# Six-legged mouse scout

**Who and why**
Gadget collectors, shops and fair stands want an eye-catcher that really works. The product is a radio-steered indoor camera robot shaped like a big computer mouse. It walks on six legs and looks about with two cameras on stalks. Its two mouse buttons lift as flaps.

**Business**
- 60 a year, made to order
- Build cost under 2,500 dollars, for a price near 5,000

**Looks**
- Glossy mouse body, with circuitry to be seen from the side
- Slim limbs with no motors on show
- Each leg can stand in a pose of its own, which holds while it walks

**Size and mass**
- Body with nose and hips: at most 300 x 200 mm
- Walks through a 500 mm gap
- At most 300 mm tall with everything raised
- At most 1.25 kg

**Walking**
- Heated rooms up to 25 °C, dry floors
- At least 30 mm free under the belly when standing
- Feet lift at least 10 mm, for rug edges and flat cables
- 30 minutes of walking on a charge
- Battery comes out without opening the body

**Seeing**
- One camera for daylight, one for full darkness, up to 4 g each
- A level view from at least 200 mm above the floor
- Live picture by radio across a 10 m room

**Safety**
- One press stops all drives, and releasing it starts nothing
- A blocked leg breaks nothing, and its drive lets go within 1 s

**Design reasoning**

## What one leg has to carry

I plan for 0.96 kg, but it may come to about 1.1 kg, so the loads use 1.1 kg, or 10.8 N. The worst leg stands stretched out, its foot 145 mm from the hip's lift axis.

- Five feet down: 10.8 / 5 x 0.145 = 0.31 N m at the hip. Feet never share evenly, so I allow 0.37 N m, or 2.6 N on that foot.
- Three feet down: 10.8 / 3 x 0.145 = 0.52 N m.

## Two motors a leg, and knees set by hand

| Question | Chosen | Alternative | Why it loses |
|---|---|---|---|
| Knee and ankle | friction joints | a servo in each | 12 x 20 g takes 1.1 kg to 1.34 kg, and the motors show |
| Gait | one leg at a time | tripod | 0.52 N m against 0.45 steady |
| Swing servo | 32 mm inboard of the hip | on the hip axis | it would reach 93 mm high, and the shell over its outer side is about 80 |
| Camera pods | stay out, flaps work above them | stow in the wells | a pod reaches 51 mm from the middle, the well 44.5 |
| Shell | thermoformed | injection moulded | a 6,000-dollar mould adds 100 dollars to each of the first 60 |

That makes fifteen servos: twelve for the hips, two for the stalks and one for the flaps. All have the same 22.8 x 12.2 mm case.

## A hip under a low shell

The chassis is a 1.52 mm base and a 1.21 mm deck on ten posts 29.3 mm long. Each hip carrier turns between them on a 3 x 7 x 3 ball bearing below and a 3 mm pin in a bush above.

**Swing.** The servo's 16 mm arm carries a 7 mm acetal block that slides in a slot of the carrier, 1:1 at mid travel. A 2.6 N foot dragged at a friction of 0.4, 155 mm from the swing axis, asks 0.16 N m. The servo gives 0.15 steady and 0.45 at stall, enough for short scrubs.

**Lift.** The servo lies in the carrier. A 5 mm crank drives an 8 mm lever on the leg through a 35 mm rod.

- At mid travel: 0.7 x 8 / 5 = 1.12 N m at stall, a third of it (0.37) steady.
- The stretched leg works near the end of its range, where the linkage gives 1.9:1, or 0.45 N m steady against 0.37.
- A leg blocked at the lever's stop puts 0.7 / 0.00227 = 308 N through the rod. At its eye that is 308 / (2.1 x 1.52) = 96 MPa, low for stainless steel.

I don't leave so large a force to the servo's output bearing alone. The crank therefore has a journal on its far side, in a bush in the hip cover. The lever meets a stop 4° past its range and 5° before dead centre. That small margin is why the stop's face is milled, not left as printed.

## Joints that hold a pose

Twin plates straddle the inner link and the spike. Two nested disc springs press each joint with 2 x 325 = 650 N through two bronze washers of 3.6 mm mean radius. At a friction of 0.19 that holds 2 x 0.19 x 650 x 0.0036 = 0.9 N m. The stretched knee needs 2.6 x 0.082 = 0.21 N m. A dowel in a curved slot ends the travel.

## Eyes and flaps

Each stalk has two 63 mm links. With all 46 g taken at the pod's axis, the root needs 0.046 x 9.81 x 0.126 = 0.057 N m, against 0.067 steady. Elbow and pod are set by hand, with light wave washers. The elbow folds by no more than 75°. With the knees' 122° and the stalk at 60°, the pod's axis would come down to 102 mm, inside the shell; 75° keeps it at 141 mm. That holds only while the stalk is up: with the stalk level, the axis would lie at 103 - 63 x sin 75° = 42 mm. The elbow must therefore be straightened before the stalk comes down, or the pod lands on the nose, the servo stalls and the latch stops all drives. The stop button lets the stalk sink too, so a shorter elbow slot must be worked out before release.

The domes over the cameras have even walls, so that little of a solid dome's lens effect remains, and the cameras' focus takes that up. The night camera sits in a close-fitting tube. A gap pad leads its heat into the aluminium outer cap, and its drum is ASA.

The controller keeps the flaps above the higher stalk: 20° open with the stalk down, 78° with it at 60°, where the controller stops it. Without power a stop on the spine keeps them at least 17.5° open.

## Power and leads

A 7.4 V, 2,200 mAh pack holds 16.3 Wh. Six lift servos at a third of 1.6 A take 3.2 A at 5.5 V, about 20 W through the converter. Logic adds up to 4.4 W, which leaves about 40 minutes before the swing and stalk servos take their share.

All servos at stall would take 19.2 A, just inside the converter's 20 A peak on nominal currents; how it takes an overload is to be tested. A monitor on each servo trips a latch 0.3 s after a stall. The stop button cuts the same circuit, and only a new command restores it.

Each lift servo's lead has a slack loop, since the carrier swings. The camera leads hang in a loop under the pod and run down between the plates. Nine upright boards with dead copper screen the wiring and give the side view its circuitry.

## Making sixty a year

| Pieces | Material | Process | What it asks of the shape |
|---|---|---|---|
| Shell | ABS | thermoformed, routed, painted | 3° draft, no undercuts |
| Top frame, flaps, spine inlays, grips, lugs, tail bracket, nose boss, scout drum | resin | printed, most painted | a hidden face for supports |
| Carriers, hip covers, stalk bridge, battery tray | PETG | filament printed | bearing seats reamed afterwards |
| Night drum | ASA | filament printed, eyes drilled | slightly wider bore |
| Base, deck | aluminium 5052 | laser-cut | flat; press seats drilled in a jig |
| Links, outer plates, spikes, pod hubs | aluminium 6061 | milled from plate | one plate thickness, 3.42 mm |
| Lift cranks | aluminium 7075 | milled, hard anodised | two set-ups |
| Lift and flap rods | stainless 304 | laser-cut, eyes reamed | flat |
| Joint pins, joint and stalk caps | aluminium 7075 | turned | round |
| Posts, pod caps | aluminium 6061 | turned | round |
| Hip studs; rod bushes, swing pins | stainless 303; brass | turned | round |
| Slide blocks | acetal | milled | both flanks in one pass |
| Domes | acrylic | turned, polished | the hollow ones open behind for the tool |
| Nose window | black acrylic | laser-cut | flat |
| Boards | FR4 | etched, routed | flat |

Sixteen identical outer plates serve legs and stalks. Servos, cameras, converter, switches, bearings and springs are bought.

## Building and opening it

1. Build six legs. Stand them on the base's studs in a jig, and lower the deck onto their pins.
2. Drop in the swing servos, then the boards and the stalk bridge.
3. Fit the top frame with its flaps. Screw the shell's lugs to the deck and glue the shell to them in place.
4. Pin on the pods, plug in their leads down the wells, and fit the battery tray.

Four screws from below free the shell, and two free the battery.

## Against the brief

- **Cost:** not costed, so the 2,500 dollars aren't shown; parts and hours must be priced before release. Printing, a forming tool in place of an injection mould, shared plates and hobby servos serve it.
- **Looks:** met; no motor sits on a limb.
- **Poses hold:** 0.9 against 0.21 N m; friction to be tested.
- **Body:** met, 268 x 179 mm.
- **Gap:** met in the planned stance, about 435 mm across the legs in mid stride.
- **Height:** met in the planned stance with the body level, 237 mm to the tips of the open flaps. The steepest legs bring the hips to 5.5 + 107.4 + 1.1 = 114 mm, 63 mm more than planned, and with the stalks at 85° a pod would then reach 313 mm. They therefore stop at 60°: 103 + 63 x (sin 60° + sin 58°) + 21 = 232 mm to the top of a pod, or 295 mm on the steepest legs. The flaps come to 237 + 63 = 300 mm there, with nothing left for tolerances, so the controller must stop them short of their 110°. Reared up on its middle and rear legs, with the nose high, the robot can still pass the limit, and there it is missed. Before release the controller must lower stalks and flaps as the nose rises, by a rule to be worked out; the model below doesn't have it.
- **Mass:** 0.96 to 1.1 kg by estimate; to be weighed.
- **Belly:** met, 37 mm under the switch guards.
- **Foot lift:** met, 12 mm on every leg.
- **Running time:** not shown. At a third of stall the swing and stalk servos add 2.9 A, or 18 W, which cuts the 40 minutes to 23. The mean currents over a stride must be worked out, and a larger pack drawn if they leave less than 30.
- **Battery from outside:** met.
- **Level view:** met, 211 mm with the stalk at its limit of 60°, the elbow straight and the pod levelled by hand; below 52° it would be missed. The left elbow, drawn bent by 18°, must be straightened for it, as it gives 199.7 mm.
- **Day and dark, 4 g cameras:** weight met, the bought cameras weigh 3 and 1 g; how far the one small infrared lamp reaches in full darkness is to be tested.
- **Radio picture at 10 m:** to be tested.
- **Room at 25 °C:** the night camera should reach about 62 °C, near what such modules bear; to be tested. How warm the lift servos make their PETG carriers, which soften from about 70 °C, is still to be calculated.
- **Stop:** the latch provides for it; to be tested.
- **Blocked leg:** 0.3 s by design; to be tested. That nothing breaks isn't shown until the carrier's PETG stop is checked against the rod's 308 N.

Trade-offs I accept:

- It creeps: 4 mm each half second, or 8 mm/s.
- Hand-set knees make planted feet scrub by up to about a millimetre a stride.
- Without power the legs sink, and in some poses the belly lands on the switch guards.
- The wells never close, and nothing is sealed.
- The slide blocks wear and are to be replaced.
- The flaps' upper stop has a sharp corner that will crack first if someone forces them back. This one stays open: the corner needs a radius, which isn't in the model yet.

design.py (build123d, millimetres) builds the pieces and their assembly, and ends with product, the parts list, where each made piece names the folder of its shop programs. Its other words: bodies: what moves as one, the first standing still; joins: how the copies of a body hold; joints: a tree, each at 0 in the pose drawn; flexible: thin and springy; stops: copies that meet at the end of a range; loops: pins that close a linkage; cables: drawn only; order: each copy with the way it comes from, and how far; show: about six seconds of the product at work; yearly: how many are made in a year; spec: the ratings, loads, sizes and flows of such a product; drives: what moves each axis; tools: tool points with their payload; balances: it walks, flies, swims or balances. Part 1 of 4:

FILE: design.py
"""A scout robot in the shape of a computer mouse: six legs, two camera stalks, and the mouse buttons as flaps."""

import math
from bisect import bisect
from functools import cache
from itertools import accumulate

from build123d import *


# ---- Shell: z is the height above the floor, the nose points to -y
NOSE_Y, TAIL_Y = -104, 145
RIM_Z, SKIRT_Z, WALL, DRAFT = 62, 68, 1.3, 3  # a formed wall is thinner at the crown than at the rim
SHELL_ROWS = [  # y, half width, height above the skirt, fullness (2 is an ellipse)
    (-105, 71, 19, 2.4), (-70, 73, 44, 2.4), (-35, 75, 57, 2.3), (0, 76, 61, 2.2),
    (35, 78, 58, 2.0), (70, 78, 49, 1.75), (105, 75, 34, 1.55), (140, 71, 18, 1.5)]
NOSE_ROUND = (58, 14, 2.1)  # length of the rounding in plan, in profile, and its fullness
TAIL_ROUND = (62, 20, 2.3)
SEAM, FRAME_SEAM = 0.2, 0.3
FRAME_SIDE = [(31, -96.5, 4), (51.5, -79, 40), (56, -36, 400), (56, 23, 4)]  # corners: x, y, radius
FRAME_REAR = (0, 28.5, 500)
FRAME_LIP = (20, 21, 30)  # under the shell: half width, from y, to y
WELL_SIDE = [(22, -100), (27, -96), (36, -86.5), (42, -72), (44.5, -53), (44.5, -28), (43.5, -1.6)]
WELL_BOTTOM_Z, WELL_WALL, WELL_CORNER_R, SPINE_HALF = 86, 1, 5, 8.3
SILL_HALF, SILL_YS, SILL_ZS = 35, (-95, -93), (79, 84)  # behind the shell's nose, it ties the spine's tip to the frame's sides
SPINE_END_Z = 108  # top of the wall that closes the spine behind, under the flap rod
INSERT_SIZE, LENS_SIZE = (-86, -53, 10), (-36, -26, 7)  # on the spine: from y, to y, width
INSERT_WHEEL, LENS_PROUD = (-63.5, 98.5, 23), 2.5  # the insert's hump: y, z, radius
GRIP_ROWS = [  # y, lower and upper edge
    (-66.5, 82, 87), (-65.5, 78, 91), (-63, 75, 93), (-59, 74, 94), (-55, 74, 92.5), (-51, 74, 88.5), (-46, 74, 86), (-38, 74, 86), (-27, 74.5, 86.5),
    (-15, 75, 87), (-3, 75, 87), (9, 75.5, 87), (20, 75, 86.5), (29, 74.5, 85.5), (35, 74.5, 84.5), (39, 75, 83), (41, 76, 81.5), (42, 77.5, 80)]
GRIP_T, GRIP_PEGS, GRIP_PEG_D = 2.2, [(-56, 81), (25, 81)], 3
BUTTONS, BUTTON_D, BUTTON_HOLE = [(-44, 93.5), (-27, 95.5)], 11, 8.3  # y, z
BUTTON_PANEL, BUTTON_STROKE = 1.7, 0.8  # from the flange to the nut, across the curved wall
NOSE_Z, NOSE_STEPS = 57, [(23, -110), (19, -116), (14.5, -123)]  # diameter, y of the step's face
NOSE_NOTCH, BEAD_R, BEAD_PROUD = 23.5, 14.2, 1
NOSE_BACK_Y, NOSE_SCREW, WINDOW_D, WINDOW_T = -91, (4, -94), 12, 1
FRONT_SCREW, TAIL_SCREW, FRAME_SCREW = (57.8, -60), (12, 122), (48.5, -64)
BOSS_D, BOSS_PILOT, PAD_T, GLUE = 7, 10, 1.2, 0.15
LUG_PEG, LUG_PEG_D = (64, -60), 2.4  # clocks each lug on the deck

# ---- Flaps, as they lie when shut
FLAP_SIDE = [(43.5, -4.5), (44.5, -33), (44, -56), (40, -82), (29.5, -103.5)]
FLAP_SLOT_HALF, FLAP_SLOT_Y, FLAP_GAP, FLAP_HEEL_Y = 7.7, -25, 1, -7.5  # heel: the rear edge at the gap, where it clears the crown
FLAP_T, FLAP_WEDGE, FLAP_LIFT, FLAP_STRETCH = 1.2, 0.85, 0.3, 1.08  # thickness at the tip, and the angle by which it grows toward the hinge, to bear the 2 N at which the servo gives way
FLAP_OPEN, FLAP_RANGE = 79, (20, 110)  # the pods are too wide for the wells, so the stalks stay out and the flaps work above them
FLAP_STOP = 17.5  # without power they lie on the spine, clear of the stalks
FLAP_FLOOR = [(-1, 20), (60, 78)]  # slope of the higher stalk, and the least opening that clears it by 1 or more, however elbow and pod are set
HINGE_Y, HINGE_Z, HINGE_HALF, HINGE_R, HINGE_LUG = 1.5, 123.3, 13, 4, 4
HINGE_PIN_D, HINGE_PIN_L = 3, 10  # one from each side
HINGE_NOTCH_YS = (HINGE_Y - 7, HINGE_Y + 10.2)  # clears the flaps' roots when they are wide open
HINGE_LUG_Z, YOKE_Y, YOKE_Z = 111, 15.5, 124  # the lugs reach down onto the spine's walls, and a yoke joins them behind the notch
FLAP_ROOT = [((-7, 126.3), 4.2), ((-16, 126.5), 1.5)]  # circles (y, z) of each blade's root
FLAP_SWELL = (0, 125.5, 4)  # y, z and slope of the flat that thickens the blades toward their roots
FLAP_LEVER, FLAP_LEVER_T, FLAP_LEVER_SHUT, FLAP_ROD, FLAP_ROD_SLOPE = 10, 2.2, -62, 22, -33
FLAP_ROD_X = 1.5  # keeps the flap servo 2 from the right middle swing servo
FLAP_PLATE_T, FLAP_WEB_T = 4, 1.5  # the servo's plate, and the web from it to the spine

# ---- Chassis
BASE_TOP, SHEET, DECK_T, POST_L, POST_D = 44.5, 1.52, 1.21, 29.3, 4
POST_TAP, POST_DRILL = 6, 7.5
BASE_Z, DECK_Z = BASE_TOP - SHEET, BASE_TOP + POST_L
DECK_TOP = DECK_Z + DECK_T
BASE_NOSE, BASE_TAIL = [(26, -102, 70), (62, -80, 40)], [(63, 122, 45), (32, 142, 45)]  # corners: x, y, radius
BAY_HALF, BAY_EDGES = 14, {"front": (3, 5), "middle": (5, 5), "rear": (4.5, 5.5)}  # the edge before and behind each hip
DECK_CORNERS = [(24, -98, 70), (62, -77, 40), (71.5, -54, 30), (74.5, 35, 300), (72.5, 89, 20), (56, 119, 40), (28, 138, 30)]
POSTS, BRIDGE_POST = [(49.5, -75.5), (66, 3), (67.5, 67), (27, 131)], (12, 0)  # one near each hip
FRONT_WINDOW = [(17, -67, 5), (54, -67, 3), (61.5, -61, 3), (61.5, -57.5, 3), (58, -53.5, 3), (58, -4, 5), (17, -4, 5)]  # clears the covers' screws
BASE_WINDOWS = [(23, 64, 2, 59)]  # x and y, from and to
REAR_WINDOW = [(23, 65, 5), (61.5, 65, 5), (61.5, 108, 15), (45, 125, 10), (23, 125, 5)]
NOSE_VENT = [(14, -92, 2), (43, -76, 2), (43, -71, 2), (14, -71, 2)]
BASE_VENT, HATCH = (-6, 6, -52, -20), (-18.5, 18.5, 5.5, 112.5)  # the battery comes out through the hatch
TRAY_T, TRAY_SCREWS, TRAY_VENTS = 1.2, [(0, 0.5), (0, 117.5)], [(-11, 11, 22, 50), (-11, 11, 65, 77)]
TRAY_CORNERS = [(4, -3.5, 2), (7, 3.5, 2), (20.5, 3.5, 2), (20.5, 114.5, 2), (7, 114.5, 2), (4, 121.5, 2)]
TRAY_PLAY, PACK_PLAY, TRAY_SIDE_H, TRAY_END_H = 0.3, 0.5, 16, 4  # the side walls keep the lift servos off the pack
DECK_WINDOWS = [(48, 68, 37, 62)]
DECK_TAIL_WINDOW = [(21, 102, 3), (61, 102, 3), (52, 117, 10), (33, 126, 3), (21, 126, 3)]
LEAD_WINDOW = [(18, -23.5, 5), (65, -23.5, 5), (65, -7, 5), (55, 8, 5), (18, 8, 5)]  # for the front lift servo's lead
DECK_VENT = (-7, 7, -18, 11)
BOARD_VENTS = [[(17.5, -91, 5), (17.5, -81, 3), (22, -76, 3), (22, -38, 3), (17.5, -33, 3), (17.5, -25, 5)],  # left halves, between the standoffs
               [(17.5, 17, 5), (17.5, 32, 3), (25, 39, 3), (25, 85, 3), (17.5, 92, 3), (17.5, 115, 5)]]
WINDOW_R = 5
BAND_T, BAND_H, BAND_TAB, BAND_TAB_PITCH = 1, 19, 4, 0.6  # pitch as a share of the board's length
BAND_LONG, BAND_SHORT = 36, 16
BAND_BOARDS = [(29, -88, 29, BAND_LONG), (59, -68.5, 49, BAND_SHORT), (69.5, -13, 90, BAND_LONG), (71.5, 55, 90, BAND_LONG)]  # x, y, heading, length
TAIL_BOARD_Y = 133
BOARD_T, BOARD_R, BOARD_HOLE, BOARD_INSET = 1.2, 2, 2.7, 3.5
CLINCH_D, STANDOFF_L = 4.2, 4  # self-clinching nuts and standoffs M2.5
BOARD_TOP = DECK_Z + STANDOFF_L + BOARD_T
POWER_BOARD, CONTROL_BOARD = (54, 62, -57), (54, 72, 62)  # width, length, y of the middle
BATTERY, BATTERY_Y, STRAP_YS, STRAP_W, STRAP_T = (33, 72, 23), 43.5, (14, 58), 10, 1
XT30_BODY, XT30_NOSE, XT30_SOCKET_L, XT30_AT = (10.2, 6, 5.2), (8.8, 6, 3.8), 10, (0, 98, 50)  # the pack's plug, and where it meets its socket in the tray
CLIP_BARB = 0.4
CONVERTER, CONVERTER_Y = (26, 44, 12), -34
VIDEO, VIDEO_AT, AERIAL_L = (18, 12, 4), (37.5, -75), 13  # a quarter wave at 5.8 GHz
SWITCH_Y = -76  # rocker switch 21 x 15

# ---- Links: one arc for legs and stalks
LINK_L, LINK_T, LINK_W, LINK_DROP, LINK_EDGE = 63, 3.42, 11.5, 33, 1.5  # drop: the arc's centre off the chord
BOSS_R, THROAT_R, SLOT_W, SLOT_ANGLES = 8, 2, 3.4, (4.3, 32)
ARC_R = math.hypot(LINK_L / 2, LINK_DROP) + BOSS_R
SPIKE_L, SPIKE_TIP_R, SPIKE_BACK_R, SPIKE_BELLY_R = 47, 1.1, 130, 110
SPIKE_TAPER_X, SPIKE_TIP_T, SPIKE_EDGE = 12, 2.2, 1
CAP_D, CAP_SEAT, CAP_PROUD = 10.2, 1.3, 0.6  # the seat takes a disc spring of 10
LEG_CAP_D, LEG_CAP_HOLE, STALK_CAP_D = CAP_D - 0.1, 2.7, CAP_D - 0.06  # clamped by the joint's screw; stuck over it with silicone
DISC_D, DISC_BORE, DISC_T, DISC_FITTED, DISCS = 10, 5.2, 0.5, 0.56, 2  # DIN 2093 A 10, 0.75 free; nested, under each leg's cap
DISC_STACK, CAP_SPIGOT = DISC_FITTED + (DISCS - 1) * DISC_T, (5, 0.55)  # the spigot centres the cap in them
SINK_D, WAFER_HEAD, WAFER_ROOM = 5.7, (7, 0.8), (7.6, 0.9)  # countersink for ISO 10642 M2.5, behind the legs; the stalk screws' head, and its recess in their caps
PIN_D, PIN_PLAY, PRESS, WASHER_T, TAKE_UP = 5, 0.04, 0.03, 0.6, 0.5  # take-up: how far the pin ends short of the cap's seat
PLATE_Z = LINK_T + WASHER_T  # from the middle link to either plate
PLATE_FACE = PLATE_Z + LINK_T / 2
PIN_L = 2 * (PLATE_FACE - CAP_SEAT) - TAKE_UP
PIN_THREAD, PIN_TAP, PIN_DRILL, PIN_SINK = (2.5, 0.45), 6.5, 8.3, 3  # thread: size and pitch
STOP_R, STOP_ANGLE, STOP_D, STOP_L, STOP_HOLE, STOP_DEPTH, STOP_SLOT = 5.6, 105, 1.5, 8, 1.55, 1.8, 1.7
KNEE_RANGE, ANKLE_RANGE, ELBOW_RANGE, POD_RANGE = (-122, -2), (-115, -25), (-75, -2), (-75, 15)  # from stop to stop; the elbow's keeps a raised pod off the shell

# ---- Hips, about the swing axis: x outward, y rearward
HIP_Z, HIP_OFFSET, HIP_R = 51, 10, 9.5
HIPS = {"front": (67.3, -47, -5), "middle": (70, 23, 0), "rear": (68, 88, 2)}  # x, y, heading at mid travel
SWING, LIFT_TRAVEL, LIFT_MID = 25, 30, {"front": 38, "middle": 25, "rear": 25}  # travel to either side; the front legs stand steeper, and their links' levers are set to suit
LEGS = [  # side, hip, heading, slope of the inner link, slope of the spike
    (1, "front", -15, 29, -110), (1, "middle", -4, 37, -129), (1, "rear", 11, 15, -93),
    (-1, "front", -12, 46, -130), (-1, "middle", -1, 32, -115), (-1, "rear", 13, 0, -66)]
BEARING_683, BUSH = (3, 7, 3), (3, 4.5, 3, 7.5, 0.75)  # bush: bore, outside, length, flange, its thickness
BUSH_SEAT = 3.5
HIP_GAP = LINK_T / 2 + BUSH[4] + 0.09  # from the inner link's middle to either cheek
LEVER, LEVER_R, LEVER_PIN, ROOT_R = 8, 2.3, 2.5, 4.3
LEVER_MID, LEVER_STOP = 94, 128  # its slope at mid travel, and where it meets the carrier: 4 past the travel's end, 5 short of dead centre
CRANK, LIFT_ROD, LIFT_SERVO = 5, 35, (-25, 51.5)
CRANK_FOOT, CRANK_FOOT_R, CRANK_WEB, CRANK_HUB_R = 3.9, 2.6, 2.3, 3.8  # the crank stands on the horn by its pin and by a foot opposite
JOURNAL_D, JOURNAL_L, CRANK_PLAY = 2.98, 3.2, 0.25  # its outer end runs in a bush in the hip cover
M2_SINK, M2_RECESS = 4.5, (4.1, 1.7)  # for ISO 10642 M2 in its pin, and ISO 7045 M2 in its foot
ROD_W, ROD_EYE_R, ROD_HOLE, ROD_BUSH_L = 3, 2.8, 3.5, 1.7
ROD_BUSH_D, ROD_BUSH_BORE = ROD_HOLE - 0.05, 2.05
HORN_Y = -LINK_T / 2  # the lift horn's face
COVER_ARM_Y, COVER_ARM_T, COVER_ARM_R = HORN_Y - ROD_BUSH_L - CRANK_WEB - CRANK_PLAY - BUSH[4], 2.6, 4.4  # carries the crank's bush
CARRIER_BOTTOM, CARRIER_ROOF, CARRIER_TOP, COLUMN_R, LOBE_R = BASE_TOP + 0.6, 59.8, 62.1, 4, 4.2
COLUMN_TOP = DECK_Z - BUSH[4] - 0.25
HIP_PIN_L, CARRIER_PIN_L, CARRIER_PIN_Z = 10, 14, 62
COVER_SCREWS, COVER_SCREW_Z, COVER_Y = (-7, -14), 48.6, -6.5
COVER_DOWELS, COVER_DOWEL_D, COVER_DOWEL_L, COVER_DOWEL_OUT = [(1.5, 51.3), (-10.5, COVER_SCREW_Z)], 2, 6, 2.5  # x, z
DOWEL_SEAT_D, DOWEL_PAD_X, DOWEL_PAD_TOP = COVER_DOWEL_D - 0.01, -5, 53.6
ROD_WAY_X, ROD_WAY_Y, ROD_WAY_Z = -9, -1.2, 60.6
SWING_ARM, SWING_PIN_D, SWING_PIN_L = 16, 4, 2.3  # the servo stands two arms in from the axis
SWING_PIN_HEAD, SLIDE_W, SLIDE_T, SLIDE_R, SLIDE_PLAY = (5.5, 0.6), 7, 2.2, 1.5, 0.04  # a square block turns on the pin and slides in the carrier
SLIDE_FLANK, SLIDE_SLOT_Z = 3.4, CARRIER_ROOF - 0.7
SWING_SERVO_TURN = {"front": 90, "middle": -90, "rear": 90}
STUD_SEAT_D, STUD_COLLAR_D = 4, 5.5

# ---- Micro servo, about its output: the ears' underside is z = 0
SERVO_L, SERVO_W, SERVO_AX, SERVO_UP, SERVO_DOWN, SERVO_COLLAR = 22.8, 12.2, 6.1, 6.8, 15.9, 10.8
EARS_L, EAR_T, EAR_HOLES = 32.3, 2.5, (8.6, -19.2)
EAR_BOSS_D, EAR_GRIP, EAR_PILOT = 5.6, 7, 7.6  # for the tapping screws: how far they go in, and the depth of a blind hole
SERVO_MID, SERVO_ROOM = SERVO_AX - SERVO_L / 2, 0.5
HORN_TOP, HORN_T, HORN_D, HORN_SCREW_R, LEAD_Z = 15, 2, 12.4, 4.2, -12
EAR_TO_HORN = HORN_TOP - EAR_T

# ---- Stalks and pods; a pod's z runs outward from the middle of the stalk, and it looks along x
STALK_X, STALK_Y, STALK_Z, STALK_RANGE = 18.5, -10.5, 103, (-1, 60)  # at 60 the pods stay under 300 when the steepest legs lift the level body by 63
STALK_STOP, STALK_STOP_SIZE = -2, (6, 5)  # the slope at which a stalk without power lies on the bridge's lug
STALKS = [(1, 27, 9, 0), (-1, 60, 56, 4)]  # side, slope of the lower link, of the upper link, of the view
AXLE_D, AXLE_L, AXLE_POST, BRIDGE_FOOT, BRIDGE_SCREW, BRIDGE_YS = 3, 40, 4, 2.4, (12, -18), (-22.5, 11.5)
CHEEK_X, CHEEK_T = STALK_X + LINK_T / 2 + EAR_TO_HORN, 4
REST_Y, REST_Z = 7, DECK_TOP + 44  # where the top frame stands on the bridge
REST_PEG, REST_PEG_D, REST_PEG_L = (CHEEK_X - CHEEK_T / 2, (REST_Y + BRIDGE_YS[1]) / 2), 2, 2.5  # locates it there
REST_SEAT_W, REST_SEAT_DEPTH = REST_PEG_D + SEAM, REST_PEG_L + 0.5  # a hole for the right peg, a slot for the left
POD_D, POD_BORE, POD_STEPS, POD_SPIGOT, POD_EDGE = 30, 26, (6.5, 10.5, 28, 32.5), 1.5, 2.5  # steps: where caps and drum begin and end
POD_MID = (POD_STEPS[1] + POD_STEPS[2]) / 2
POD_DISH = (17, 0.3)  # in the outer cap's face
POD_WASHER_T, POD_LEAD_R, POD_LEAD_D = 1.5, 9.8, 2.5
LEAD_BUSH, LEAD_TIE = (POD_LEAD_D + 0.08, 0.9, 4), (1.8, 0.7, 3)  # outside, bore, length; the tie's width, thickness and head
LEAD_LOOP_R, LEAD_LOOP_ANGLES = 19, (-112, -148)  # the slack under each pod, about its axis and from the upper link
POD_KEY_D, POD_KEY_R = 2.3, 12.5  # clocks the drum on the inner cap
DIMPLE_D, DIMPLE_R, SET_SCREW_L = 2, 2.4, 5  # in the pod's pin, for the hub's set screw
POD_POCKET, POD_FLOOR, POD_SPIGOT_PLAY = 24, 1.2, 0.1
NIGHT_BORE = POD_BORE + SEAM  # the night drum is printed from filament, which leaves a bore small
POD_LEAD_ANGLE = 110  # under the pod
HOOD_D, HOOD_X = 28, 16.5
BEZEL_W, BEZEL_EDGE, LARGE_BEZEL_X, SMALL_BEZEL_X = 1.8, 0.5, 17.2, 15.2  # the rings round the domes
LARGE_DOME, SMALL_DOME, TINY_DOME = (17, 4.5), (7, 2.6), (4, 1.6)  # diameter, rise
DOME_SEAT, LARGE_DOME_WALL, SMALL_DOME_WALL = 1, 0.75, 0.5
SMALL_DOMES, TINY_DOME_AT = [(6.8, 20.5), (-6.8, 16.5)], (1, 15)  # y, z; camera and lamp look the same way
LAMP_D, LAMP_L = 3, 4
CAMERA_W, CAMERA_T, CAMERA_L, CAMERA_X, CAMERA_PADS = 14, 1.6, 11, 0.5, (5.6, 5)  # camera 14 x 14 with an M8 lens
NIGHT_CAMERA_D, NIGHT_CAMERA_L = 5.5, 12
GAP_PAD_W = 5  # leads the night camera's heat into the pod's outer cap

# ---- Plugs and leads, in each board's own x and y
POWER_PLUGS = {"battery": (0, 0), "converter": (0, -8.5), "switch": (-10, -27), "sensor": (10, -27)}  # underneath
WELL_PLUGS = {"left camera": (12.5, -21), "right camera": (-12.5, -21), "video": (22, -17)}  # on the power board, where a finger reaches down the wells
LINK_PLUG_XS, RAIL_PLUG_X = (-8, -13), 1.5  # on power and control board, at the edges that face each other
SERVO_PLUGS = ["flap", "middle swing", "stalk", "front swing", "front lift", "middle lift", "rear swing", "rear lift"]  # a row each side; the buttons' plug faces the flap's
SERVO_PLUG_X, SERVO_PLUG_PITCH = 20.5, 7
XT30_PITCH, XT30_H, XT30_L, KK_H, PH_H, GH_H = 5, 17, 13, 7.2, 8, 7.3  # Amass XT30 upright and lying, Molex KK 254, JST PH and GH
POWER_WIRE, SERVO_WIRE, THIN_WIRE, LAMP_WIRE, COAX, BEND = 2.9, 1.2, 1.2, 0.6, 1, 4  # the power wire is 16 AWG; bends in diameters
LOW_LANE, HIGH_LANE, PACK_LANE = 82, 96.5, 69.5  # heights at which leads run above the deck, and over the pack
LANES = {  # on the left side: x of the lane, and the corners before it
    "flap": (28, [(26.5, 29, 121), (28, 29, HIGH_LANE)]),
    "stalk": (47, [(47, -21, 85), (47, 14, 85), (47, 26, HIGH_LANE)]),
    "front swing": (49, [(49, -30, LOW_LANE), (49, 14, LOW_LANE), (49, 28, HIGH_LANE)]),
    "middle swing": (38, [(38, 12.4, 99), (38, 26, 99)]),
    "rear swing": (28, [(26.5, 97, 89.5), (27, 86, 91)]),
    "front lift": (51, [(51, -2, LOW_LANE), (51, 14, LOW_LANE), (51, 28, HIGH_LANE)]),
    "middle lift": (43, [(55, 66, LOW_LANE), (50, 72, 89)]),
    "rear lift": (25, [(36, 108, LOW_LANE), (24, 103, 91)])}

# ---- Main switch, as sold
ROCKER_SWITCH_L = 21  # rim length, in front of the panel
ROCKER_SWITCH_W = 15  # rim width
ROCKER_SWITCH_RIM = 2  # rim thickness
ROCKER_SWITCH_GUARD = (19, 1.2, 5.5)  # side guards: length, thickness, height above the panel
ROCKER_SWITCH_CUT_L = 19.2  # cut-out length
ROCKER_SWITCH_CUT_W = 13  # cut-out width
ROCKER_SWITCH_PANEL_MIN = 0.8  # thinnest panel
ROCKER_SWITCH_PANEL_MAX = 2.5  # thickest panel
ROCKER_SWITCH_DEPTH = 12.5  # body depth behind the panel's front, without the tabs
ROCKER_SWITCH_TILT = 10  # tilt of the rocker to either side
ROCKER_SWITCH_TAB_W = 4.8  # width of the push-on tabs
ROCKER_SWITCH_TAB_L = 7.5  # length of the tabs
ROCKER_SWITCH_TABS = [[0, 0], [7, 0]]  # tabs' places, x and y

LEAD_IN = 0.3  # chamfer at the mouth of a seat
M2_CLEAR, M25_CLEAR, PILOT_22, PILOT_29, SHEET_PILOT = 2.4, 2.9, 1.9, 2.5, 1.7  # pilots for tapping screws 2.2 and 2.9 in plastics, and for 2.2 in the deck
BOTTOM = (Align.CENTER, Align.CENTER, Align.MIN)
TOP = (Align.CENTER, Align.CENTER, Align.MAX)


# ================================================================ Geometry

def polar(radius, angle, about=(0, 0)):
    return about[0] + radius * math.cos(math.radians(angle)), about[1] + radius * math.sin(math.radians(angle))


def heading(a, b):
    return math.degrees(math.atan2(b[1] - a[1], b[0] - a[0]))


def meet(a, ra, b, rb, side):
    """The point ra from a and rb from b; side 1 is left of the line from a to b."""
    d = math.dist(a, b)
    return polar(ra, heading(a, b) + side * math.degrees(math.acos((d * d + ra * ra - rb * rb) / (2 * d * ra))), a)


def both_sides(points):
    return [(side * p[0], *p[1:]) for p in points for side in (1, -1)]


def all_round(corners):
    """Corners (x, y, radius) of the left side, and those of the right after them."""
    return [*corners, *((-x, y, r) for x, y, r in reversed(corners))]


def either_side(corners):
    """The circles of a window on the left, and of its mirror image."""
    return [corner_circles(corners), corner_circles([(-x, y, r) for x, y, r in reversed(corners)])]


def corner_circles(corners):
    """The circles (centre, radius) that round the corners of a polygon."""
    circles = []
    for a, b, c in zip(corners[-1:] + corners, corners, corners[1:] + corners[:1]):
        turn = (heading(b, c) - heading(a, b) + 180) % 360 - 180
        radius = math.copysign(b[2], turn)
        circles.append((polar(radius / math.cos(math.radians(turn / 2)), heading(a, b) + turn / 2 + 90, b), radius))
    return circles


def belt_arcs(circles):
    """Arcs (start, middle, end) of a belt laid anticlockwise round circles; a negative radius is an inside curve."""
    ways = []
    for (a, ra), (b, rb) in zip(circles, circles[1:] + circles[:1]):
        lean = (rb - ra) / math.dist(a, b)
        ways.append(heading(a, b) - (math.copysign(90, lean) if abs(lean) > 1 - 1e-9 else math.degrees(math.asin(lean))))
    arcs = []
    for (centre, r), start, end in zip(circles, ways[-1:] + ways, ways):
        sweep = (end - start) % 360 if r > 0 else -((start - end) % 360)
        arcs.append([polar(r, start + sweep * k / 2 - 90, centre) for k in range(3)])
    return arcs


def belt(circles):
    arcs = belt_arcs(circles)
    edges = [Edge.make_three_point_arc(*arc) for arc in arcs]
    edges += [Edge.make_line(a[2], b[0]) for a, b in zip(arcs, arcs[1:] + arcs[:1]) if math.dist(a[2], b[0]) > 1e-5]
    return Face(Wire(edges))


def arc_slot(centre, radius, start, end, width):
    """Circles of a curved slot with round ends."""
    return [(centre, radius + width / 2), (polar(radius, end, centre), width / 2), (centre, width / 2 - radius), (polar(radius, start, centre), width / 2)]


def window(x0, x1, y0, y1, r=WINDOW_R):
    return corner_circles([(x0, y0, r), (x1, y0, r), (x1, y1, r), (x0, y1, r)])


def block(x0, x1, y0, y1, z0, z1):
    return Solid.make_box(abs(x1 - x0), abs(y1 - y0), abs(z1 - z0), Plane((min(x0, x1), min(y0, y1), min(z0, z1))))


def rod(d, start, end):
    way = Vector(end) - Vector(start)
    return Solid.make_cylinder(d / 2, way.length, Plane(start, z_dir=way))


def seat(d, mouth, floor, both=False):
    """A bore with a lead-in at its mouth, or at both ends."""
    deep, r = math.dist(mouth, floor), d / 2
    far = [(r, deep - LEAD_IN), (r + LEAD_IN, deep)] if both else [(r, deep)]
    return Plane(mouth, z_dir=Vector(floor) - Vector(mouth)).location * turned([(0, 0), (r + LEAD_IN, 0), (r, LEAD_IN), *far, (0, deep)])


def drilled(d, mouth, floor):
    """A blind hole with the point of a 118 degree drill."""
    deep = math.dist(mouth, floor)
    return Plane(mouth, z_dir=Vector(floor) - Vector(mouth)).location * turned([(0, 0), (d / 2, 0), (d / 2, deep), (0, deep + 0.3 * d)])


def prism(face, z0, z1=150):
    return Solid.extrude(Pos(0, 0, z0) * face, (0, 0, z1 - z0))


def turned(points):
    """A solid of revolution about z from its half section (r, z)."""
    with BuildPart() as piece:
        with BuildSketch(Plane.XZ):
            Polygon(*points, align=None)
        revolve(axis=Axis.Z)
    return piece.part


def shell_row(y):
    """Half width, height and fullness at y, on a smooth curve through the rows."""
    rows = [[2 * a - b for a, b in zip(*SHELL_ROWS[:2])], *SHELL_ROWS, [2 * b - a for a, b in zip(*SHELL_ROWS[-2:])]]
    k = min(max(bisect([r[0] for r in rows], y) - 1, 1), len(rows) - 3)
    t = (y - rows[k][0]) / (rows[k + 1][0] - rows[k][0])
    return [b + t * (c - a + t * (2 * a - 5 * b + 4 * c - d + t * (3 * (b - c) + d - a))) / 2 for a, b, c, d in zip(*rows[k - 1:k + 3])][1:]


def shell_section(y, grow=0.0):
    """The same with nose and tail rounded, for a skin that lies grow outside the shell."""
    half, high, n = shell_row(y)
    half, high = half + grow, high + grow * math.hypot(1, shell_row(y + 0.5)[1] - shell_row(y - 0.5)[1])
    inside, (plan, profile, power) = (y - NOSE_Y, NOSE_ROUND) if y < 0 else (TAIL_Y - y, TAIL_ROUND)
    share = [(1 - max((length - inside) / (length + grow), 0) ** power) ** (1 / power) for length in (plan, profile)]
    return half * share[0], high * share[1], n


def shell_side(y, z):
    """A plane on the shell's left flank, its z pointing outward."""
    def point(y, z):
        half, high, n = shell_section(y)
        return Vector(half * (1 - ((z - SKIRT_Z) / high) ** n) ** (1 / n), y, z)
    along, up = point(y + 1, z) - point(y - 1, z), point(y, z + 1) - point(y, z - 1)
    return Plane(point(y, z), along, along.cross(up))


def spaced(points, count):
    """Points at even steps along a finely drawn line."""
    run = [0, *accumulate(math.dist(a, b) for a, b in zip(points, points[1:]))]
    spots = [(bisect(run, s := run[-1] * k / count) - 1, s) for k in range(1, count)]
    return [points[0], *(tuple(a + (b - a) * (s - run[i]) / (run[i + 1] - run[i]) for a, b in zip(points[i], points[i + 1])) for i, s in spots), points[-1]]


@cache
def dome(grow=0.0, stretch=1.0):
    """The mouse's body as one loft; a skin inside the shell reaches below the rim."""
    foot, first, last = RIM_Z - (grow < 0), NOSE_Y - grow + 0.05, TAIL_Y + grow - 0.05
    ys = [first + (last - first) * (1 - math.cos(k * math.pi / 600)) / 2 for k in range(601)]
    sections, draft = [], math.tan(math.radians(DRAFT))
    for y, _, _ in spaced([(y, *shell_section(y, grow)[:2]) for y in ys], 36):
        half, high, n = shell_section(y, grow)
        skirt, lean = half + draft * (SKIRT_Z - foot), math.copysign(draft, y) * (1 - half / (shell_row(y)[0] + grow))
        arch = [(half * math.copysign(abs(math.cos(t)) ** (2 / n), math.cos(t)), SKIRT_Z + high * abs(math.sin(t)) ** (2 / n)) for t in (k * math.pi / 200 for k in range(201))]
        points = [Vector(x, y * stretch + lean * (SKIRT_Z - z), z) for x, z in spaced([(skirt, foot), *arch, (-skirt, foot)], 16)]
        step = (points[1] - points[0]).length
        curve = Edge.make_spline(points, [Vector(-draft, -lean, 1) * step, Vector(-draft, lean, -1) * step], parameters=list(range(17)), scale=False)
        sections.append(Wire([curve, Edge.make_line(points[-1], points[0])]))
    return Solid.make_loft(sections)


# ================================================================ Covers

def frame_outline(grow=0.0):
    corners = all_round(FRAME_SIDE)
    return [(centre, r + grow) for centre, r in corner_circles([*corners[:len(FRAME_SIDE)], FRAME_REAR, *corners[len(FRAME_SIDE):]])]


@cache
def well_plan(grow=0.0):
    with BuildSketch() as plan:
        with BuildLine():
            side = Spline(*[(x + grow, y) for x, y in WELL_SIDE[:-1]], (WELL_SIDE[-1][0] + grow, WELL_SIDE[-1][1] + grow))
            Polyline(side @ 1, (SPINE_HALF - grow, (side @ 1).Y), (SPINE_HALF - grow, (side @ 0).Y), side @ 0)
        make_face()
        fillet(plan.vertices().group_by(Axis.Y)[-1].sort_by(Axis.X)[0], WELL_CORNER_R + grow)
    return plan.face()


def inlay_plan(size, grow=0.0, longer=0.0):
    y0, y1, width = size
    return belt(window(-width / 2 - grow, width / 2 + grow, y0 - grow - longer, y1 + grow + longer, 2 + grow))


def button_planes():
    return [shell_side(y, z) for y, z in BUTTONS]


def grip_pegs(side, d, start, end):
    return [rod(d, (side * (shell_side(y, z).origin.X + start), y, z), (side * (shell_side(y, z).origin.X + end), y, z)) for y, z in GRIP_PEGS]


def nose_bead():
    """The bead round the nose boss, down to the boss's axis."""
    face = Plane((0, NOSE_Y - BEAD_PROUD, SKIRT_Z), (1, 0, 0), (0, 1, -math.tan(math.radians(DRAFT))))
    with BuildPart() as bead:
        add(rod(2 * BEAD_R, (0, NOSE_Y - 5, NOSE_Z), (0, NOSE_Y + 5, NOSE_Z)))
        split(bisect_by=face)
        fillet(bead.faces().sort_by(Axis.Y)[0].edges(), 1.6)
        split(bisect_by=Plane.XY.offset(NOSE_Z))
    return bead.part


def make_shell():
    with BuildPart() as shell:
        add([dome(), nose_bead()])
        split(bisect_by=Plane.XY.offset(RIM_Z))
        add([dome(-WALL), prism(belt(frame_outline()), DECK_TOP)], mode=Mode.SUBTRACT)
        with Locations(Plane.XZ.offset(-NOSE_Y).location * Pos(0, NOSE_Z)):
            Cone(BEAD_R + 1, NOSE_NOTCH / 2 - 0.2, 2.6, align=TOP, mode=Mode.SUBTRACT)  # the sheet follows the bead
        add(rod(NOSE_NOTCH, (0, NOSE_Y - 5, NOSE_Z), (0, NOSE_Y + 8, NOSE_Z)), mode=Mode.SUBTRACT)
        with Locations(*button_planes()):
            Cylinder(BUTTON_HOLE / 2, 8, mode=Mode.SUBTRACT)
        add([*grip_pegs(1, GRIP_PEG_D + SEAM, -4, 3), *grip_pegs(-1, GRIP_PEG_D + SEAM, -4, 3)], mode=Mode.SUBTRACT)
    return shell.part


def pilots(screws):
    return [rod(PILOT_29, (*at, DECK_Z), (*at, DECK_TOP + BOSS_PILOT)) for at in screws]


def bracket(pad, body, holes):
    """A piece that is screwed to the deck and then glued to the shell, in place: its body, and a thin pad that follows the wall."""
    with BuildPart() as piece:
        add(pad)
        add(dome(-WALL - GLUE - PAD_T), mode=Mode.SUBTRACT)
        add(body)
        add(dome(-WALL - GLUE), mode=Mode.INTERSECT)
        add(holes, mode=Mode.SUBTRACT)
    return piece.part


def make_left_lug():
    x, y = FRONT_SCREW
    top = DECK_TOP + BOSS_PILOT + 1.5
    body = [rod(BOSS_D, (x, y, DECK_TOP), (x, y, top)), block(x, 80, y - 1.4, y + 1.4, DECK_TOP, 94), rod(LUG_PEG_D, (*LUG_PEG, DECK_Z), (*LUG_PEG, DECK_TOP))]
    return bracket(block(x - 2.5, 80, y - 11, y + 1.8, DECK_TOP, 94), body, pilots([FRONT_SCREW]))


def make_right_lug():
    return mirror(make_left_lug(), Plane.YZ)


def make_tail_bracket():
    screws, (half, y) = both_sides([TAIL_SCREW]), TAIL_SCREW
    return bracket(block(-half - 5, half + 5, y - 6, y + 6, DECK_TOP, 110), [rod(BOSS_D, (*at, DECK_TOP), (*at, 110)) for at in screws], pilots(screws))


def flap_servo_place():
    y, z = polar(FLAP_ROD, FLAP_ROD_SLOPE, (HINGE_Y, HINGE_Z))
    return Plane((FLAP_ROD_X - ROD_BUSH_L / 2 - HORN_TOP, y, z), (0, 0, 1), (1, 0, 0)).location


def flap_root(x0, x1):
    """What joins a blade to the hinge, as it lies when shut."""
    return Solid.extrude(Plane.YZ.offset(x0) * belt([((HINGE_Y, HINGE_Z), HINGE_R - 0.1), *FLAP_ROOT]), (x1 - x0, 0, 0))


def flap_place(opening):
    return Pos(0, HINGE_Y, HINGE_Z) * Rot(-opening, 0, 0) * Pos(0, -HINGE_Y, -HINGE_Z)


def make_top_frame():
    cheek, way_in = HINGE_HALF + SEAM, HINGE_HALF + SEAM + HINGE_LUG + HINGE_PIN_L + 0.5
    hood_x, hood_y, hood_z = STALK_X + 7, BRIDGE_YS[0] - 1, STALK_Z + SERVO_W / 2 + 0.6
    servo = flap_servo_place()
    ear_x, servo_y, servo_z = servo.position + (EAR_T, 0, 0)
    plate_x, plate_y, plate_z = ear_x + FLAP_PLATE_T, servo_y - 10, servo_z + EAR_HOLES[1] - 3
    spine_x, well_y = SPINE_HALF - WELL_WALL, WELL_SIDE[-1][1]
    corner_x, corner_y = SPINE_HALF + WELL_CORNER_R, well_y - WELL_CORNER_R
    sill = block(0, SILL_HALF, *SILL_YS, *SILL_ZS)
    left_well = prism(well_plan(), 70) - sill
    wells = [left_well, mirror(left_well, Plane.YZ)]
    with BuildPart() as inner:  # what stands inside the skin
        add(prism(well_plan(WELL_WALL), WELL_BOTTOM_Z))
        add(rod(BOSS_D, (*FRAME_SCREW, DECK_TOP), (*FRAME_SCREW, 135)))
        add(block(CHEEK_X - CHEEK_T, CHEEK_X, REST_Y, BRIDGE_YS[1], REST_Z, 135))  # stands on the stalk bridge
        add(rod(REST_PEG_D, (*REST_PEG, REST_Z - REST_PEG_L), (*REST_PEG, REST_Z)))
        add(block(spine_x, cheek + HINGE_LUG, corner_y, HINGE_Y + 5, HINGE_LUG_Z, 135))  # hinge lug
        add(block(0, cheek + HINGE_LUG, HINGE_Y, YOKE_Y, YOKE_Z, 135))  # yoke
        add(block(spine_x, corner_x, corner_y, well_y + WELL_WALL, WELL_BOTTOM_Z, HINGE_LUG_Z))  # fills the well's corner under the lug
        add(block(0, spine_x, well_y, well_y + WELL_WALL, WELL_BOTTOM_Z, SPINE_END_Z))  # the spine's end wall
        add([sill, block(0, SPINE_HALF, *SILL_YS, DECK_TOP, 135)])  # the spine's tip stands on the deck
        mirror(about=Plane.YZ)
        add(block(ear_x, plate_x, plate_y, servo_y + 5, plate_z, 135))  # the flap servo's plate
        add(block(plate_x - FLAP_WEB_T, plate_x, well_y, plate_y, plate_z, 135))  # its web
        add(rod(EAR_BOSS_D, (ear_x, servo_y, servo_z + EAR_HOLES[1]), (ear_x + EAR_PILOT, servo_y, servo_z + EAR_HOLES[1])))
        add(block(ear_x - EAR_T - 2, ear_x, servo_y - 10, servo_y + 5, servo_z + SERVO_AX + SERVO_ROOM, 135))  # lip over its upper ear
    hoods = [block(side * hood_x, side * 60, hood_y - WALL, 5, WELL_BOTTOM_Z, hood_z + WALL) for side in (1, -1)]  # over the stalk servos
    with BuildPart() as lip:
        half, y0, y1 = FRAME_LIP
        add(block(-half, half, y0, y1, 115, 135) & dome(-WALL - FRAME_SEAM))
        add(block(-half, half, y0, y0 + 3, 115, 135) & dome(-WALL / 2))
        add(dome(-WALL - FRAME_SEAM - PAD_T), mode=Mode.SUBTRACT)
    with BuildPart() as frame:
        add(dome())
        add(prism(belt(frame_outline(-FRAME_SEAM)), DECK_TOP), mode=Mode.INTERSECT)
        add(dome(-WALL) - inner.part - [well & hood for well, hood in zip(wells, hoods)], mode=Mode.SUBTRACT)
        add(lip.part)
        add([well - hood for well, hood in zip(wells, hoods)], mode=Mode.SUBTRACT)
        add([block(side * (hood_x - 2), side * 52.5, hood_y, 3, 70, hood_z) for side in (1, -1)], mode=Mode.SUBTRACT)
        add([block(-10, 10, STALK_Y - 2, STALK_Y + 2, 70, STALK_Z), rod(4, (-10, STALK_Y, STALK_Z), (10, STALK_Y, STALK_Z))], mode=Mode.SUBTRACT)  # the stalks' axle
        add(block(-cheek, cheek, *HINGE_NOTCH_YS, HINGE_Z - HINGE_R - 0.6, 135), mode=Mode.SUBTRACT)
        add(flap_place(FLAP_STOP) * flap_root(-cheek, cheek), mode=Mode.SUBTRACT)  # the flaps' lower stop
        add([prism(inlay_plan(size, 0.1), 90) for size in (INSERT_SIZE, LENS_SIZE)], mode=Mode.SUBTRACT)
        add(rod(HINGE_PIN_D + SEAM, (-way_in, HINGE_Y, HINGE_Z), (way_in, HINGE_Y, HINGE_Z)), mode=Mode.SUBTRACT)
        with Locations(servo):
            with Locations((SERVO_MID, 0, EAR_T + 2)):
                Box(SERVO_L + SERVO_ROOM, SERVO_W + SERVO_ROOM, 6, mode=Mode.SUBTRACT)
            with Locations((SERVO_MID, 0, EAR_T)):
                Box(EARS_L + SERVO_ROOM, SERVO_W + SERVO_ROOM, EAR_T + SEAM, align=TOP, mode=Mode.SUBTRACT)
            with Locations((EAR_HOLES[1], 0, EAR_T)):
                Cylinder(PILOT_22 / 2, EAR_PILOT + 1, align=BOTTOM, mode=Mode.SUBTRACT)
        add(pilots(both_sides([FRAME_SCREW])), mode=Mode.SUBTRACT)
    return frame.part


def inlay(size, proud):
    """A piece set into the spine from below, with a lip at each end."""
    with BuildPart() as lip:
        add(dome(-WALL - 0.05))
        add(prism(inlay_plan(size, 0, 3), 90), mode=Mode.INTERSECT)
    with BuildPart() as piece:
        add(dome(proud))
        add(prism(inlay_plan(size), 90), mode=Mode.INTERSECT)
        add(lip.part)
        add(dome(-WALL - 1.3), mode=Mode.SUBTRACT)
    return piece.part


def make_spine_insert():
    y, z, r = INSERT_WHEEL
    half = INSERT_SIZE[2] / 2 - 0.3
    with BuildPart() as hump:
        add(rod(2 * r, (-half, y, z), (half, y, z)))
        fillet(hump.edges().filter_by(GeomType.CIRCLE), 2)
        add(prism(inlay_plan(INSERT_SIZE, -0.1), 90), mode=Mode.INTERSECT)
        add(dome(-WALL / 2), mode=Mode.SUBTRACT)
    with BuildPart() as insert:
        add(inlay(INSERT_SIZE, 0.05))
        add(hump.part)
    return insert.part


def make_spine_lens():
    return inlay(LENS_SIZE, LENS_PROUD)


def make_left_grip():
    sections, first, last = [], GRIP_ROWS[0][0], GRIP_ROWS[-1][0]
    for y, low, high in GRIP_ROWS:
        rise = GRIP_T * min(1, 0.25 + math.sqrt(min(y - first, last - y) / 5))
        turns = [k * math.pi / 10 for k in range(11)]
        heights = [(low + high) / 2 - (high - low) / 2 * math.cos(t) for t in turns]
        crown = [Vector(shell_side(y, z).origin.X + (rise + 0.3) * abs(math.sin(t)) ** 0.6 - 0.3, y, z) for t, z in zip(turns, heights)]
        back = [crown[-1], crown[-1] - Vector(3, 0, 0), crown[0] - Vector(3, 0, 0), crown[0]]
        sections.append(Wire([Edge.make_spline(crown, parameters=list(range(11))), *(Edge.make_line(a, b) for a, b in zip(back, back[1:]))]))
    with BuildPart() as grip:
        add(Solid.make_loft(sections))
        add(dome(0.05), mode=Mode.SUBTRACT)
        add(grip_pegs(1, GRIP_PEG_D, -2.5, 1))
    return grip.part


def make_right_grip():
    return mirror(make_left_grip(), Plane.YZ)

def make_flaps():
    tip_y, (y, z, slope) = FLAP_SIDE[-1][1], FLAP_SWELL
    hinge = (HINGE_Y, HINGE_Z)
    eye = polar(FLAP_LEVER, FLAP_LEVER_SHUT, hinge)
    pin_end = HINGE_HALF + SEAM + HINGE_LUG - HINGE_PIN_L
    with BuildSketch() as plan:
        with BuildLine():
            side = Spline(*FLAP_SIDE)
            Polyline(side @ 1, (FLAP_SLOT_HALF, tip_y - 1), (FLAP_SLOT_HALF, FLAP_SLOT_Y), (FLAP_GAP / 2, FLAP_SLOT_Y), (FLAP_GAP / 2, FLAP_HEEL_Y), (HINGE_HALF + 1, FLAP_HEEL_Y), side @ 0)
        make_face()
        fillet([v for v in plan.vertices() if math.dist((v.X, v.Y), FLAP_SIDE[0]) < 0.1 or math.dist((v.X, v.Y), (FLAP_SLOT_HALF, FLAP_SLOT_Y)) < 0.1], 5)
        fillet([v for v in plan.vertices() if v.Y < tip_y + 0.1], 2)
    with BuildPart() as flaps:
        add(dome(FLAP_LIFT + FLAP_T, FLAP_STRETCH).rotate(Axis((0, tip_y, WELL_BOTTOM_Z), (1, 0, 0)), FLAP_WEDGE))
        add(prism(plan.face(), 70), mode=Mode.INTERSECT)
        add(split(dome(FLAP_LIFT, FLAP_STRETCH), Plane(Location((0, y, z), (slope, 0, 0))), Keep.BOTTOM, Mode.PRIVATE), mode=Mode.SUBTRACT)
        add(flap_root(FLAP_GAP / 2 + 0.1, HINGE_HALF - 0.1))
        mirror(about=Plane.YZ)
        add(rod(2 * HINGE_R, (-HINGE_HALF, *hinge), (HINGE_HALF, *hinge)))
        with BuildSketch(Plane.YZ.offset(FLAP_ROD_X + ROD_BUSH_L / 2)):  # lever
            add(belt([(hinge, HINGE_R - 0.2), (eye, ROD_EYE_R)]))
        extrude(amount=FLAP_LEVER_T, dir=(1, 0, 0))
        add([seat(HINGE_PIN_D + 0.05, (way * HINGE_HALF, *hinge), (way * pin_end, *hinge)) for way in (1, -1)], mode=Mode.SUBTRACT)
        add(rod(2.2, (0, *eye), (10, *eye)), mode=Mode.SUBTRACT)
    return flaps.part


def make_nose_boss():
    with BuildPart() as boss:
        for d, y in NOSE_STEPS:
            add(rod(d, (0, NOSE_BACK_Y, NOSE_Z), (0, y, NOSE_Z)))
        fillet([e for e in boss.edges().filter_by(GeomType.CIRCLE) if any(abs(e.radius - d / 2) + abs(e.arc_center.Y - y) < 0.01 for d, y in NOSE_STEPS)], 0.8)
        add(rod(NOSE_STEPS[0][0] - 4, (0, NOSE_STEPS[0][1] + 2, NOSE_Z), (0, NOSE_BACK_Y, NOSE_Z)), mode=Mode.SUBTRACT)
        add(block(-7, 7, NOSE_SCREW[1] - 3, NOSE_BACK_Y, BASE_TOP, BASE_TOP + 7.5))  # foot
        tip = NOSE_STEPS[-1][1]
        add(rod(WINDOW_D - 2, (0, tip, NOSE_Z), (0, NOSE_STEPS[0][1] + 3, NOSE_Z)), mode=Mode.SUBTRACT)
        add(rod(WINDOW_D + SEAM, (0, tip, NOSE_Z), (0, tip + WINDOW_T + 3, NOSE_Z)), mode=Mode.SUBTRACT)
        add([rod(PILOT_22, (x, y, BASE_Z), (x, y, BASE_TOP + 6.5)) for x, y in both_sides([NOSE_SCREW])], mode=Mode.SUBTRACT)
    return boss.part


def make_nose_window():
    with BuildPart() as pane:
        Cylinder(WINDOW_D / 2, WINDOW_T, align=BOTTOM)
    return pane.part


# ================================================================ Chassis

def hip_place(side, hip, turn=None):
    """x points outward from the swing axis; at mid travel, unless turn gives the heading."""
    x, y, middle = HIPS[hip]
    turn = middle if turn is None else turn
    return Pos(side * x, y) * Rot(0, 0, turn if side > 0 else 180 - turn)


def swing_servo_place(side, hip):
    return hip_place(side, hip) * Pos(-2 * SWING_ARM, 0, DECK_TOP + EAR_T) * Rot(0, 0, side * SWING_SERVO_TURN[hip]) * Rot(180, 0, 0)


def plan_of(place, x, y):
    return tuple((place * Pos(x, y)).position)[:2]


def band_places():
    """Place and length of each upright board; its z points outward."""
    rows = [(side * x, y, side * turn, length) for x, y, turn, length in BAND_BOARDS for side in (1, -1)] + [(0, TAIL_BOARD_Y, 180, BAND_LONG)]
    return [(Pos(x, y, BASE_TOP) * Rot(0, 0, turn) * Rot(90, 0, 0) * Pos(0, 0, -BAND_T / 2), length) for x, y, turn, length in rows]


def band_tabs(length):
    return [side * BAND_TAB_PITCH * length / 2 for side in (1, -1)]


def band_slots():
    slots = []
    for place, length in band_places():
        for x in band_tabs(length):
            half, play = BAND_TAB / 2 + 0.35, 0.15
            corners = [(x - half, BAND_T + play), (x + half, BAND_T + play), (x + half, -play), (x - half, -play)]
            slots.append(corner_circles([(*tuple((place * Pos(u, 0, w)).position)[:2], 0.2) for u, w in corners]))
    return slots


def mirrored_windows(windows):
    return [window(*w) for x0, x1, y0, y1 in windows for w in ((x0, x1, y0, y1), (-x1, -x0, y0, y1))]


def board_holes(board):
    width, length, _ = board
    return [(i * (width / 2 - BOARD_INSET), j * (length / 2 - BOARD_INSET)) for i in (1, -1) for j in (1, -1)]


def hip_axes():
    return both_sides([hip[:2] for hip in HIPS.values()])


def base_outline():
    """The plate's edge, with a bay for each hip ball and a lobe under each swing axis."""
    corners = []
    for hip, (fore, aft) in BAY_EDGES.items():
        half = [(LOBE_R, 2.4, 2.5), (1.2, 4.4, 1.2), (1.2, HIP_R + 0.5, 2)]
        bay = [(fore, -BAY_HALF, 1), *((x, -y, r) for x, y, r in reversed(half)), *half, (aft, BAY_HALF, 1)]
        corners += [(*plan_of(hip_place(1, hip), x, y), r) for x, y, r in bay]
    return corner_circles(all_round([*BASE_NOSE, *corners, *BASE_TAIL]))


def base_cutouts():
    w, h = ROCKER_SWITCH_CUT_L + 0.2, ROCKER_SWITCH_CUT_W
    shaped = [*either_side(FRONT_WINDOW), *either_side(NOSE_VENT), *either_side(REAR_WINDOW)]
    return [*band_slots(), window(-w / 2, w / 2, SWITCH_Y - h / 2, SWITCH_Y + h / 2, 0.2), window(*BASE_VENT), window(*HATCH, 1), *shaped, *mirrored_windows(BASE_WINDOWS)]


def tray_cutouts():
    straps = [window(x - 0.8, x + 0.8, y - STRAP_W / 2 - 0.5, y + STRAP_W / 2 + 0.5, 0.3) for x, y in both_sides([((BATTERY[0] + STRAP_T) / 2, y) for y in STRAP_YS])]
    return [*straps, *[window(*w) for w in TRAY_VENTS]]


def base_holes():
    """Diameter and centres of the laser-cut holes."""
    return [(M2_CLEAR, both_sides([*POSTS, BRIDGE_POST])), (2.5, both_sides([NOSE_SCREW])), (8, both_sides([TAIL_SCREW]))]


def deck_cutouts():
    servos = []
    for side in (1, -1):
        for hip in HIPS:
            x0, x1, half = SERVO_AX - SERVO_L - SERVO_ROOM / 2, SERVO_AX + SERVO_ROOM / 2, (SERVO_W + SERVO_ROOM) / 2
            way = side * SWING_SERVO_TURN[hip] / 90  # the arm's side
            corners = [(x0, -half, 0.3), (x1, -half, 0.3), (x1, half + 1, 1), (x1 + 3.5, SWING_ARM + 5.5, 2), (-x1 - 3.5, SWING_ARM + 5.5, 2), (-x1 - 1, half, 1), (x0, half, 0.3)]
            corners = [(*plan_of(swing_servo_place(side, hip), x, way * y), r) for x, y, r in corners]
            servos.append(corner_circles(corners[::-1] if way > 0 else corners))
    return [*servos, window(*DECK_VENT), *[corner_circles(all_round(vent)) for vent in BOARD_VENTS], *mirrored_windows(DECK_WINDOWS), *either_side(LEAD_WINDOW), *either_side(DECK_TAIL_WINDOW)]


def deck_pilots():
    """Where the tapping screws of the swing servos and the stalk bridge go in."""
    return [plan_of(swing_servo_place(side, hip), x, 0) for side in (1, -1) for hip in HIPS for x in EAR_HOLES] + both_sides([BRIDGE_SCREW])


def standoffs(*boards):
    return [(x, y + board[2]) for board in boards for x, y in board_holes(board)]


def deck_holes():
    """Diameter and centres of the laser-cut holes."""
    return [(M2_CLEAR, both_sides([*POSTS, BRIDGE_POST])), (LUG_PEG_D + SEAM, both_sides([LUG_PEG])), (3.3, both_sides([FRONT_SCREW, TAIL_SCREW, FRAME_SCREW]))]


def deck_drillings():
    return [(SHEET_PILOT, deck_pilots()), (CLINCH_D, standoffs(POWER_BOARD, CONTROL_BOARD))]


def plate(outline, cutouts, holes, thickness=SHEET):
    with BuildPart() as piece:
        with BuildSketch():
            add(belt(outline))
            add([belt(cutout) for cutout in cutouts], mode=Mode.SUBTRACT)
            for d, centres in holes:
                with Locations(*centres):
                    Circle(d / 2, mode=Mode.SUBTRACT)
        extrude(amount=thickness, dir=(0, 0, 1))
    return piece.part


def make_base_plate():
    return plate(base_outline(), base_cutouts(), [*base_holes(), (CLINCH_D, TRAY_SCREWS), (STUD_SEAT_D, hip_axes())])


def make_deck():
    return plate(corner_circles(all_round(DECK_CORNERS)), deck_cutouts(), [*deck_holes(), *deck_drillings(), (BUSH[1] - PRESS, hip_axes())], DECK_T)


def make_battery_tray():
    """A cradle for the pack, with a rim that enters the hatch and a clip for the pack's socket; z = 0 bears on the base."""
    half, front, rear = HATCH[1] - TRAY_PLAY, HATCH[2] + TRAY_PLAY, HATCH[3] - TRAY_PLAY
    pack_end = BATTERY_Y + BATTERY[1] / 2 + PACK_PLAY
    (wide, _, high), (_, y, z) = XT30_BODY, XT30_AT
    cheek, seat_z, top = wide / 2 + 0.05, z - BASE_Z - high / 2, z - BASE_Z + high / 2 + 0.05
    with BuildPart() as tray:
        add(block(0, half, front, rear, 0, SHEET))
        add(block(0, half, front, pack_end + TRAY_T, 0, TRAY_END_H))
        add(block(half - TRAY_T, half, STRAP_YS[0], pack_end + TRAY_T, 0, TRAY_SIDE_H))
        add([block(0, half - TRAY_T, y0, y1, 0, TRAY_SIDE_H) for y0, y1 in ((front + TRAY_T, pack_end), (pack_end + TRAY_T, rear - TRAY_T))], mode=Mode.SUBTRACT)
        add([block(0, half, at - STRAP_W / 2 - 0.5, at + STRAP_W / 2 + 0.5, 0, TRAY_SIDE_H) for at in STRAP_YS], mode=Mode.SUBTRACT)
        add(block(0, cheek - 2, y + 1, y + XT30_SOCKET_L - 1, 0, seat_z))
        with BuildSketch(Plane.XZ.offset(-y - 1)):  # the clip's arm, with its barb
            Polygon((cheek, 0), (cheek + TRAY_T, 0), (cheek + TRAY_T, top + 2), (cheek + 0.4, top + 2), (cheek - CLIP_BARB, top + 0.8), (cheek - CLIP_BARB, top + 0.5), (cheek, top), align=None)
        extrude(amount=XT30_SOCKET_L - 2, dir=(0, 1, 0))
        mirror(about=Plane.YZ)
        add(Pos(0, 0, -TRAY_T) * plate(corner_circles(all_round(TRAY_CORNERS)), tray_cutouts(), [(M25_CLEAR, TRAY_SCREWS)], TRAY_T))
    return tray.part


def make_post():
    with BuildPart() as post:
        Cylinder(POST_D / 2, POST_L, align=BOTTOM)
        chamfer(post.edges().filter_by(GeomType.CIRCLE), 0.2)
        for d, deep in ((2, POST_TAP), (1.6, POST_DRILL)):
            add([rod(d, (0, 0, 0), (0, 0, deep)), rod(d, (0, 0, POST_L), (0, 0, POST_L - deep))], mode=Mode.SUBTRACT)
    return post.part


def stud_profile():
    """Half section from the underside of the base up to the tip."""
    fit, pin, shoulder, top = (STUD_SEAT_D + PRESS) / 2, BEARING_683[0] / 2 - 0.01, CARRIER_BOTTOM - BASE_TOP, CARRIER_BOTTOM - BASE_TOP + BEARING_683[2] - 0.2
    return [(fit - 0.2, -SHEET), (fit, 0.2 - SHEET), (fit, 0), (STUD_COLLAR_D / 2, 0), (STUD_COLLAR_D / 2, shoulder - 0.2), (2.1, shoulder - 0.2), (2.1, shoulder), (pin, shoulder), (pin, top - 0.3), (pin - 0.3, top)]


def make_hip_stud():
    points = stud_profile()
    return turned([(0, points[0][1]), *points, (0, points[-1][1])])


def band_outline(length):
    """A panel that ends behind the shell's rim, with two tabs for the base."""
    half, tip = BAND_TAB / 2, 0.1 - SHEET
    tabs = [corner for x in sorted(band_tabs(length)) for corner in ((x - half, 0), (x - half, tip), (x + half, tip), (x + half, 0))]
    return corner_circles([(x, y, 0.5) for x, y in ((-length / 2, 0), *tabs, (length / 2, 0), (length / 2, BAND_H), (-length / 2, BAND_H))])


def band_board(length):
    with BuildPart() as board:
        with BuildSketch():
            add(belt(band_outline(length)))
        extrude(amount=BAND_T, dir=(0, 0, 1))
    return board.part


def make_band_board():
    return band_board(BAND_LONG)


def make_corner_board():
    return band_board(BAND_SHORT)


def deck_board(size):
    with BuildPart() as board:
        with BuildSketch():
            RectangleRounded(size[0], size[1], BOARD_R)
            with Locations(*board_holes(size)):
                Circle(BOARD_HOLE / 2, mode=Mode.SUBTRACT)
        extrude(amount=BOARD_T)
    return board.part


def make_power_board():
    return deck_board(POWER_BOARD)


def make_control_board():
    return deck_board(CONTROL_BOARD)
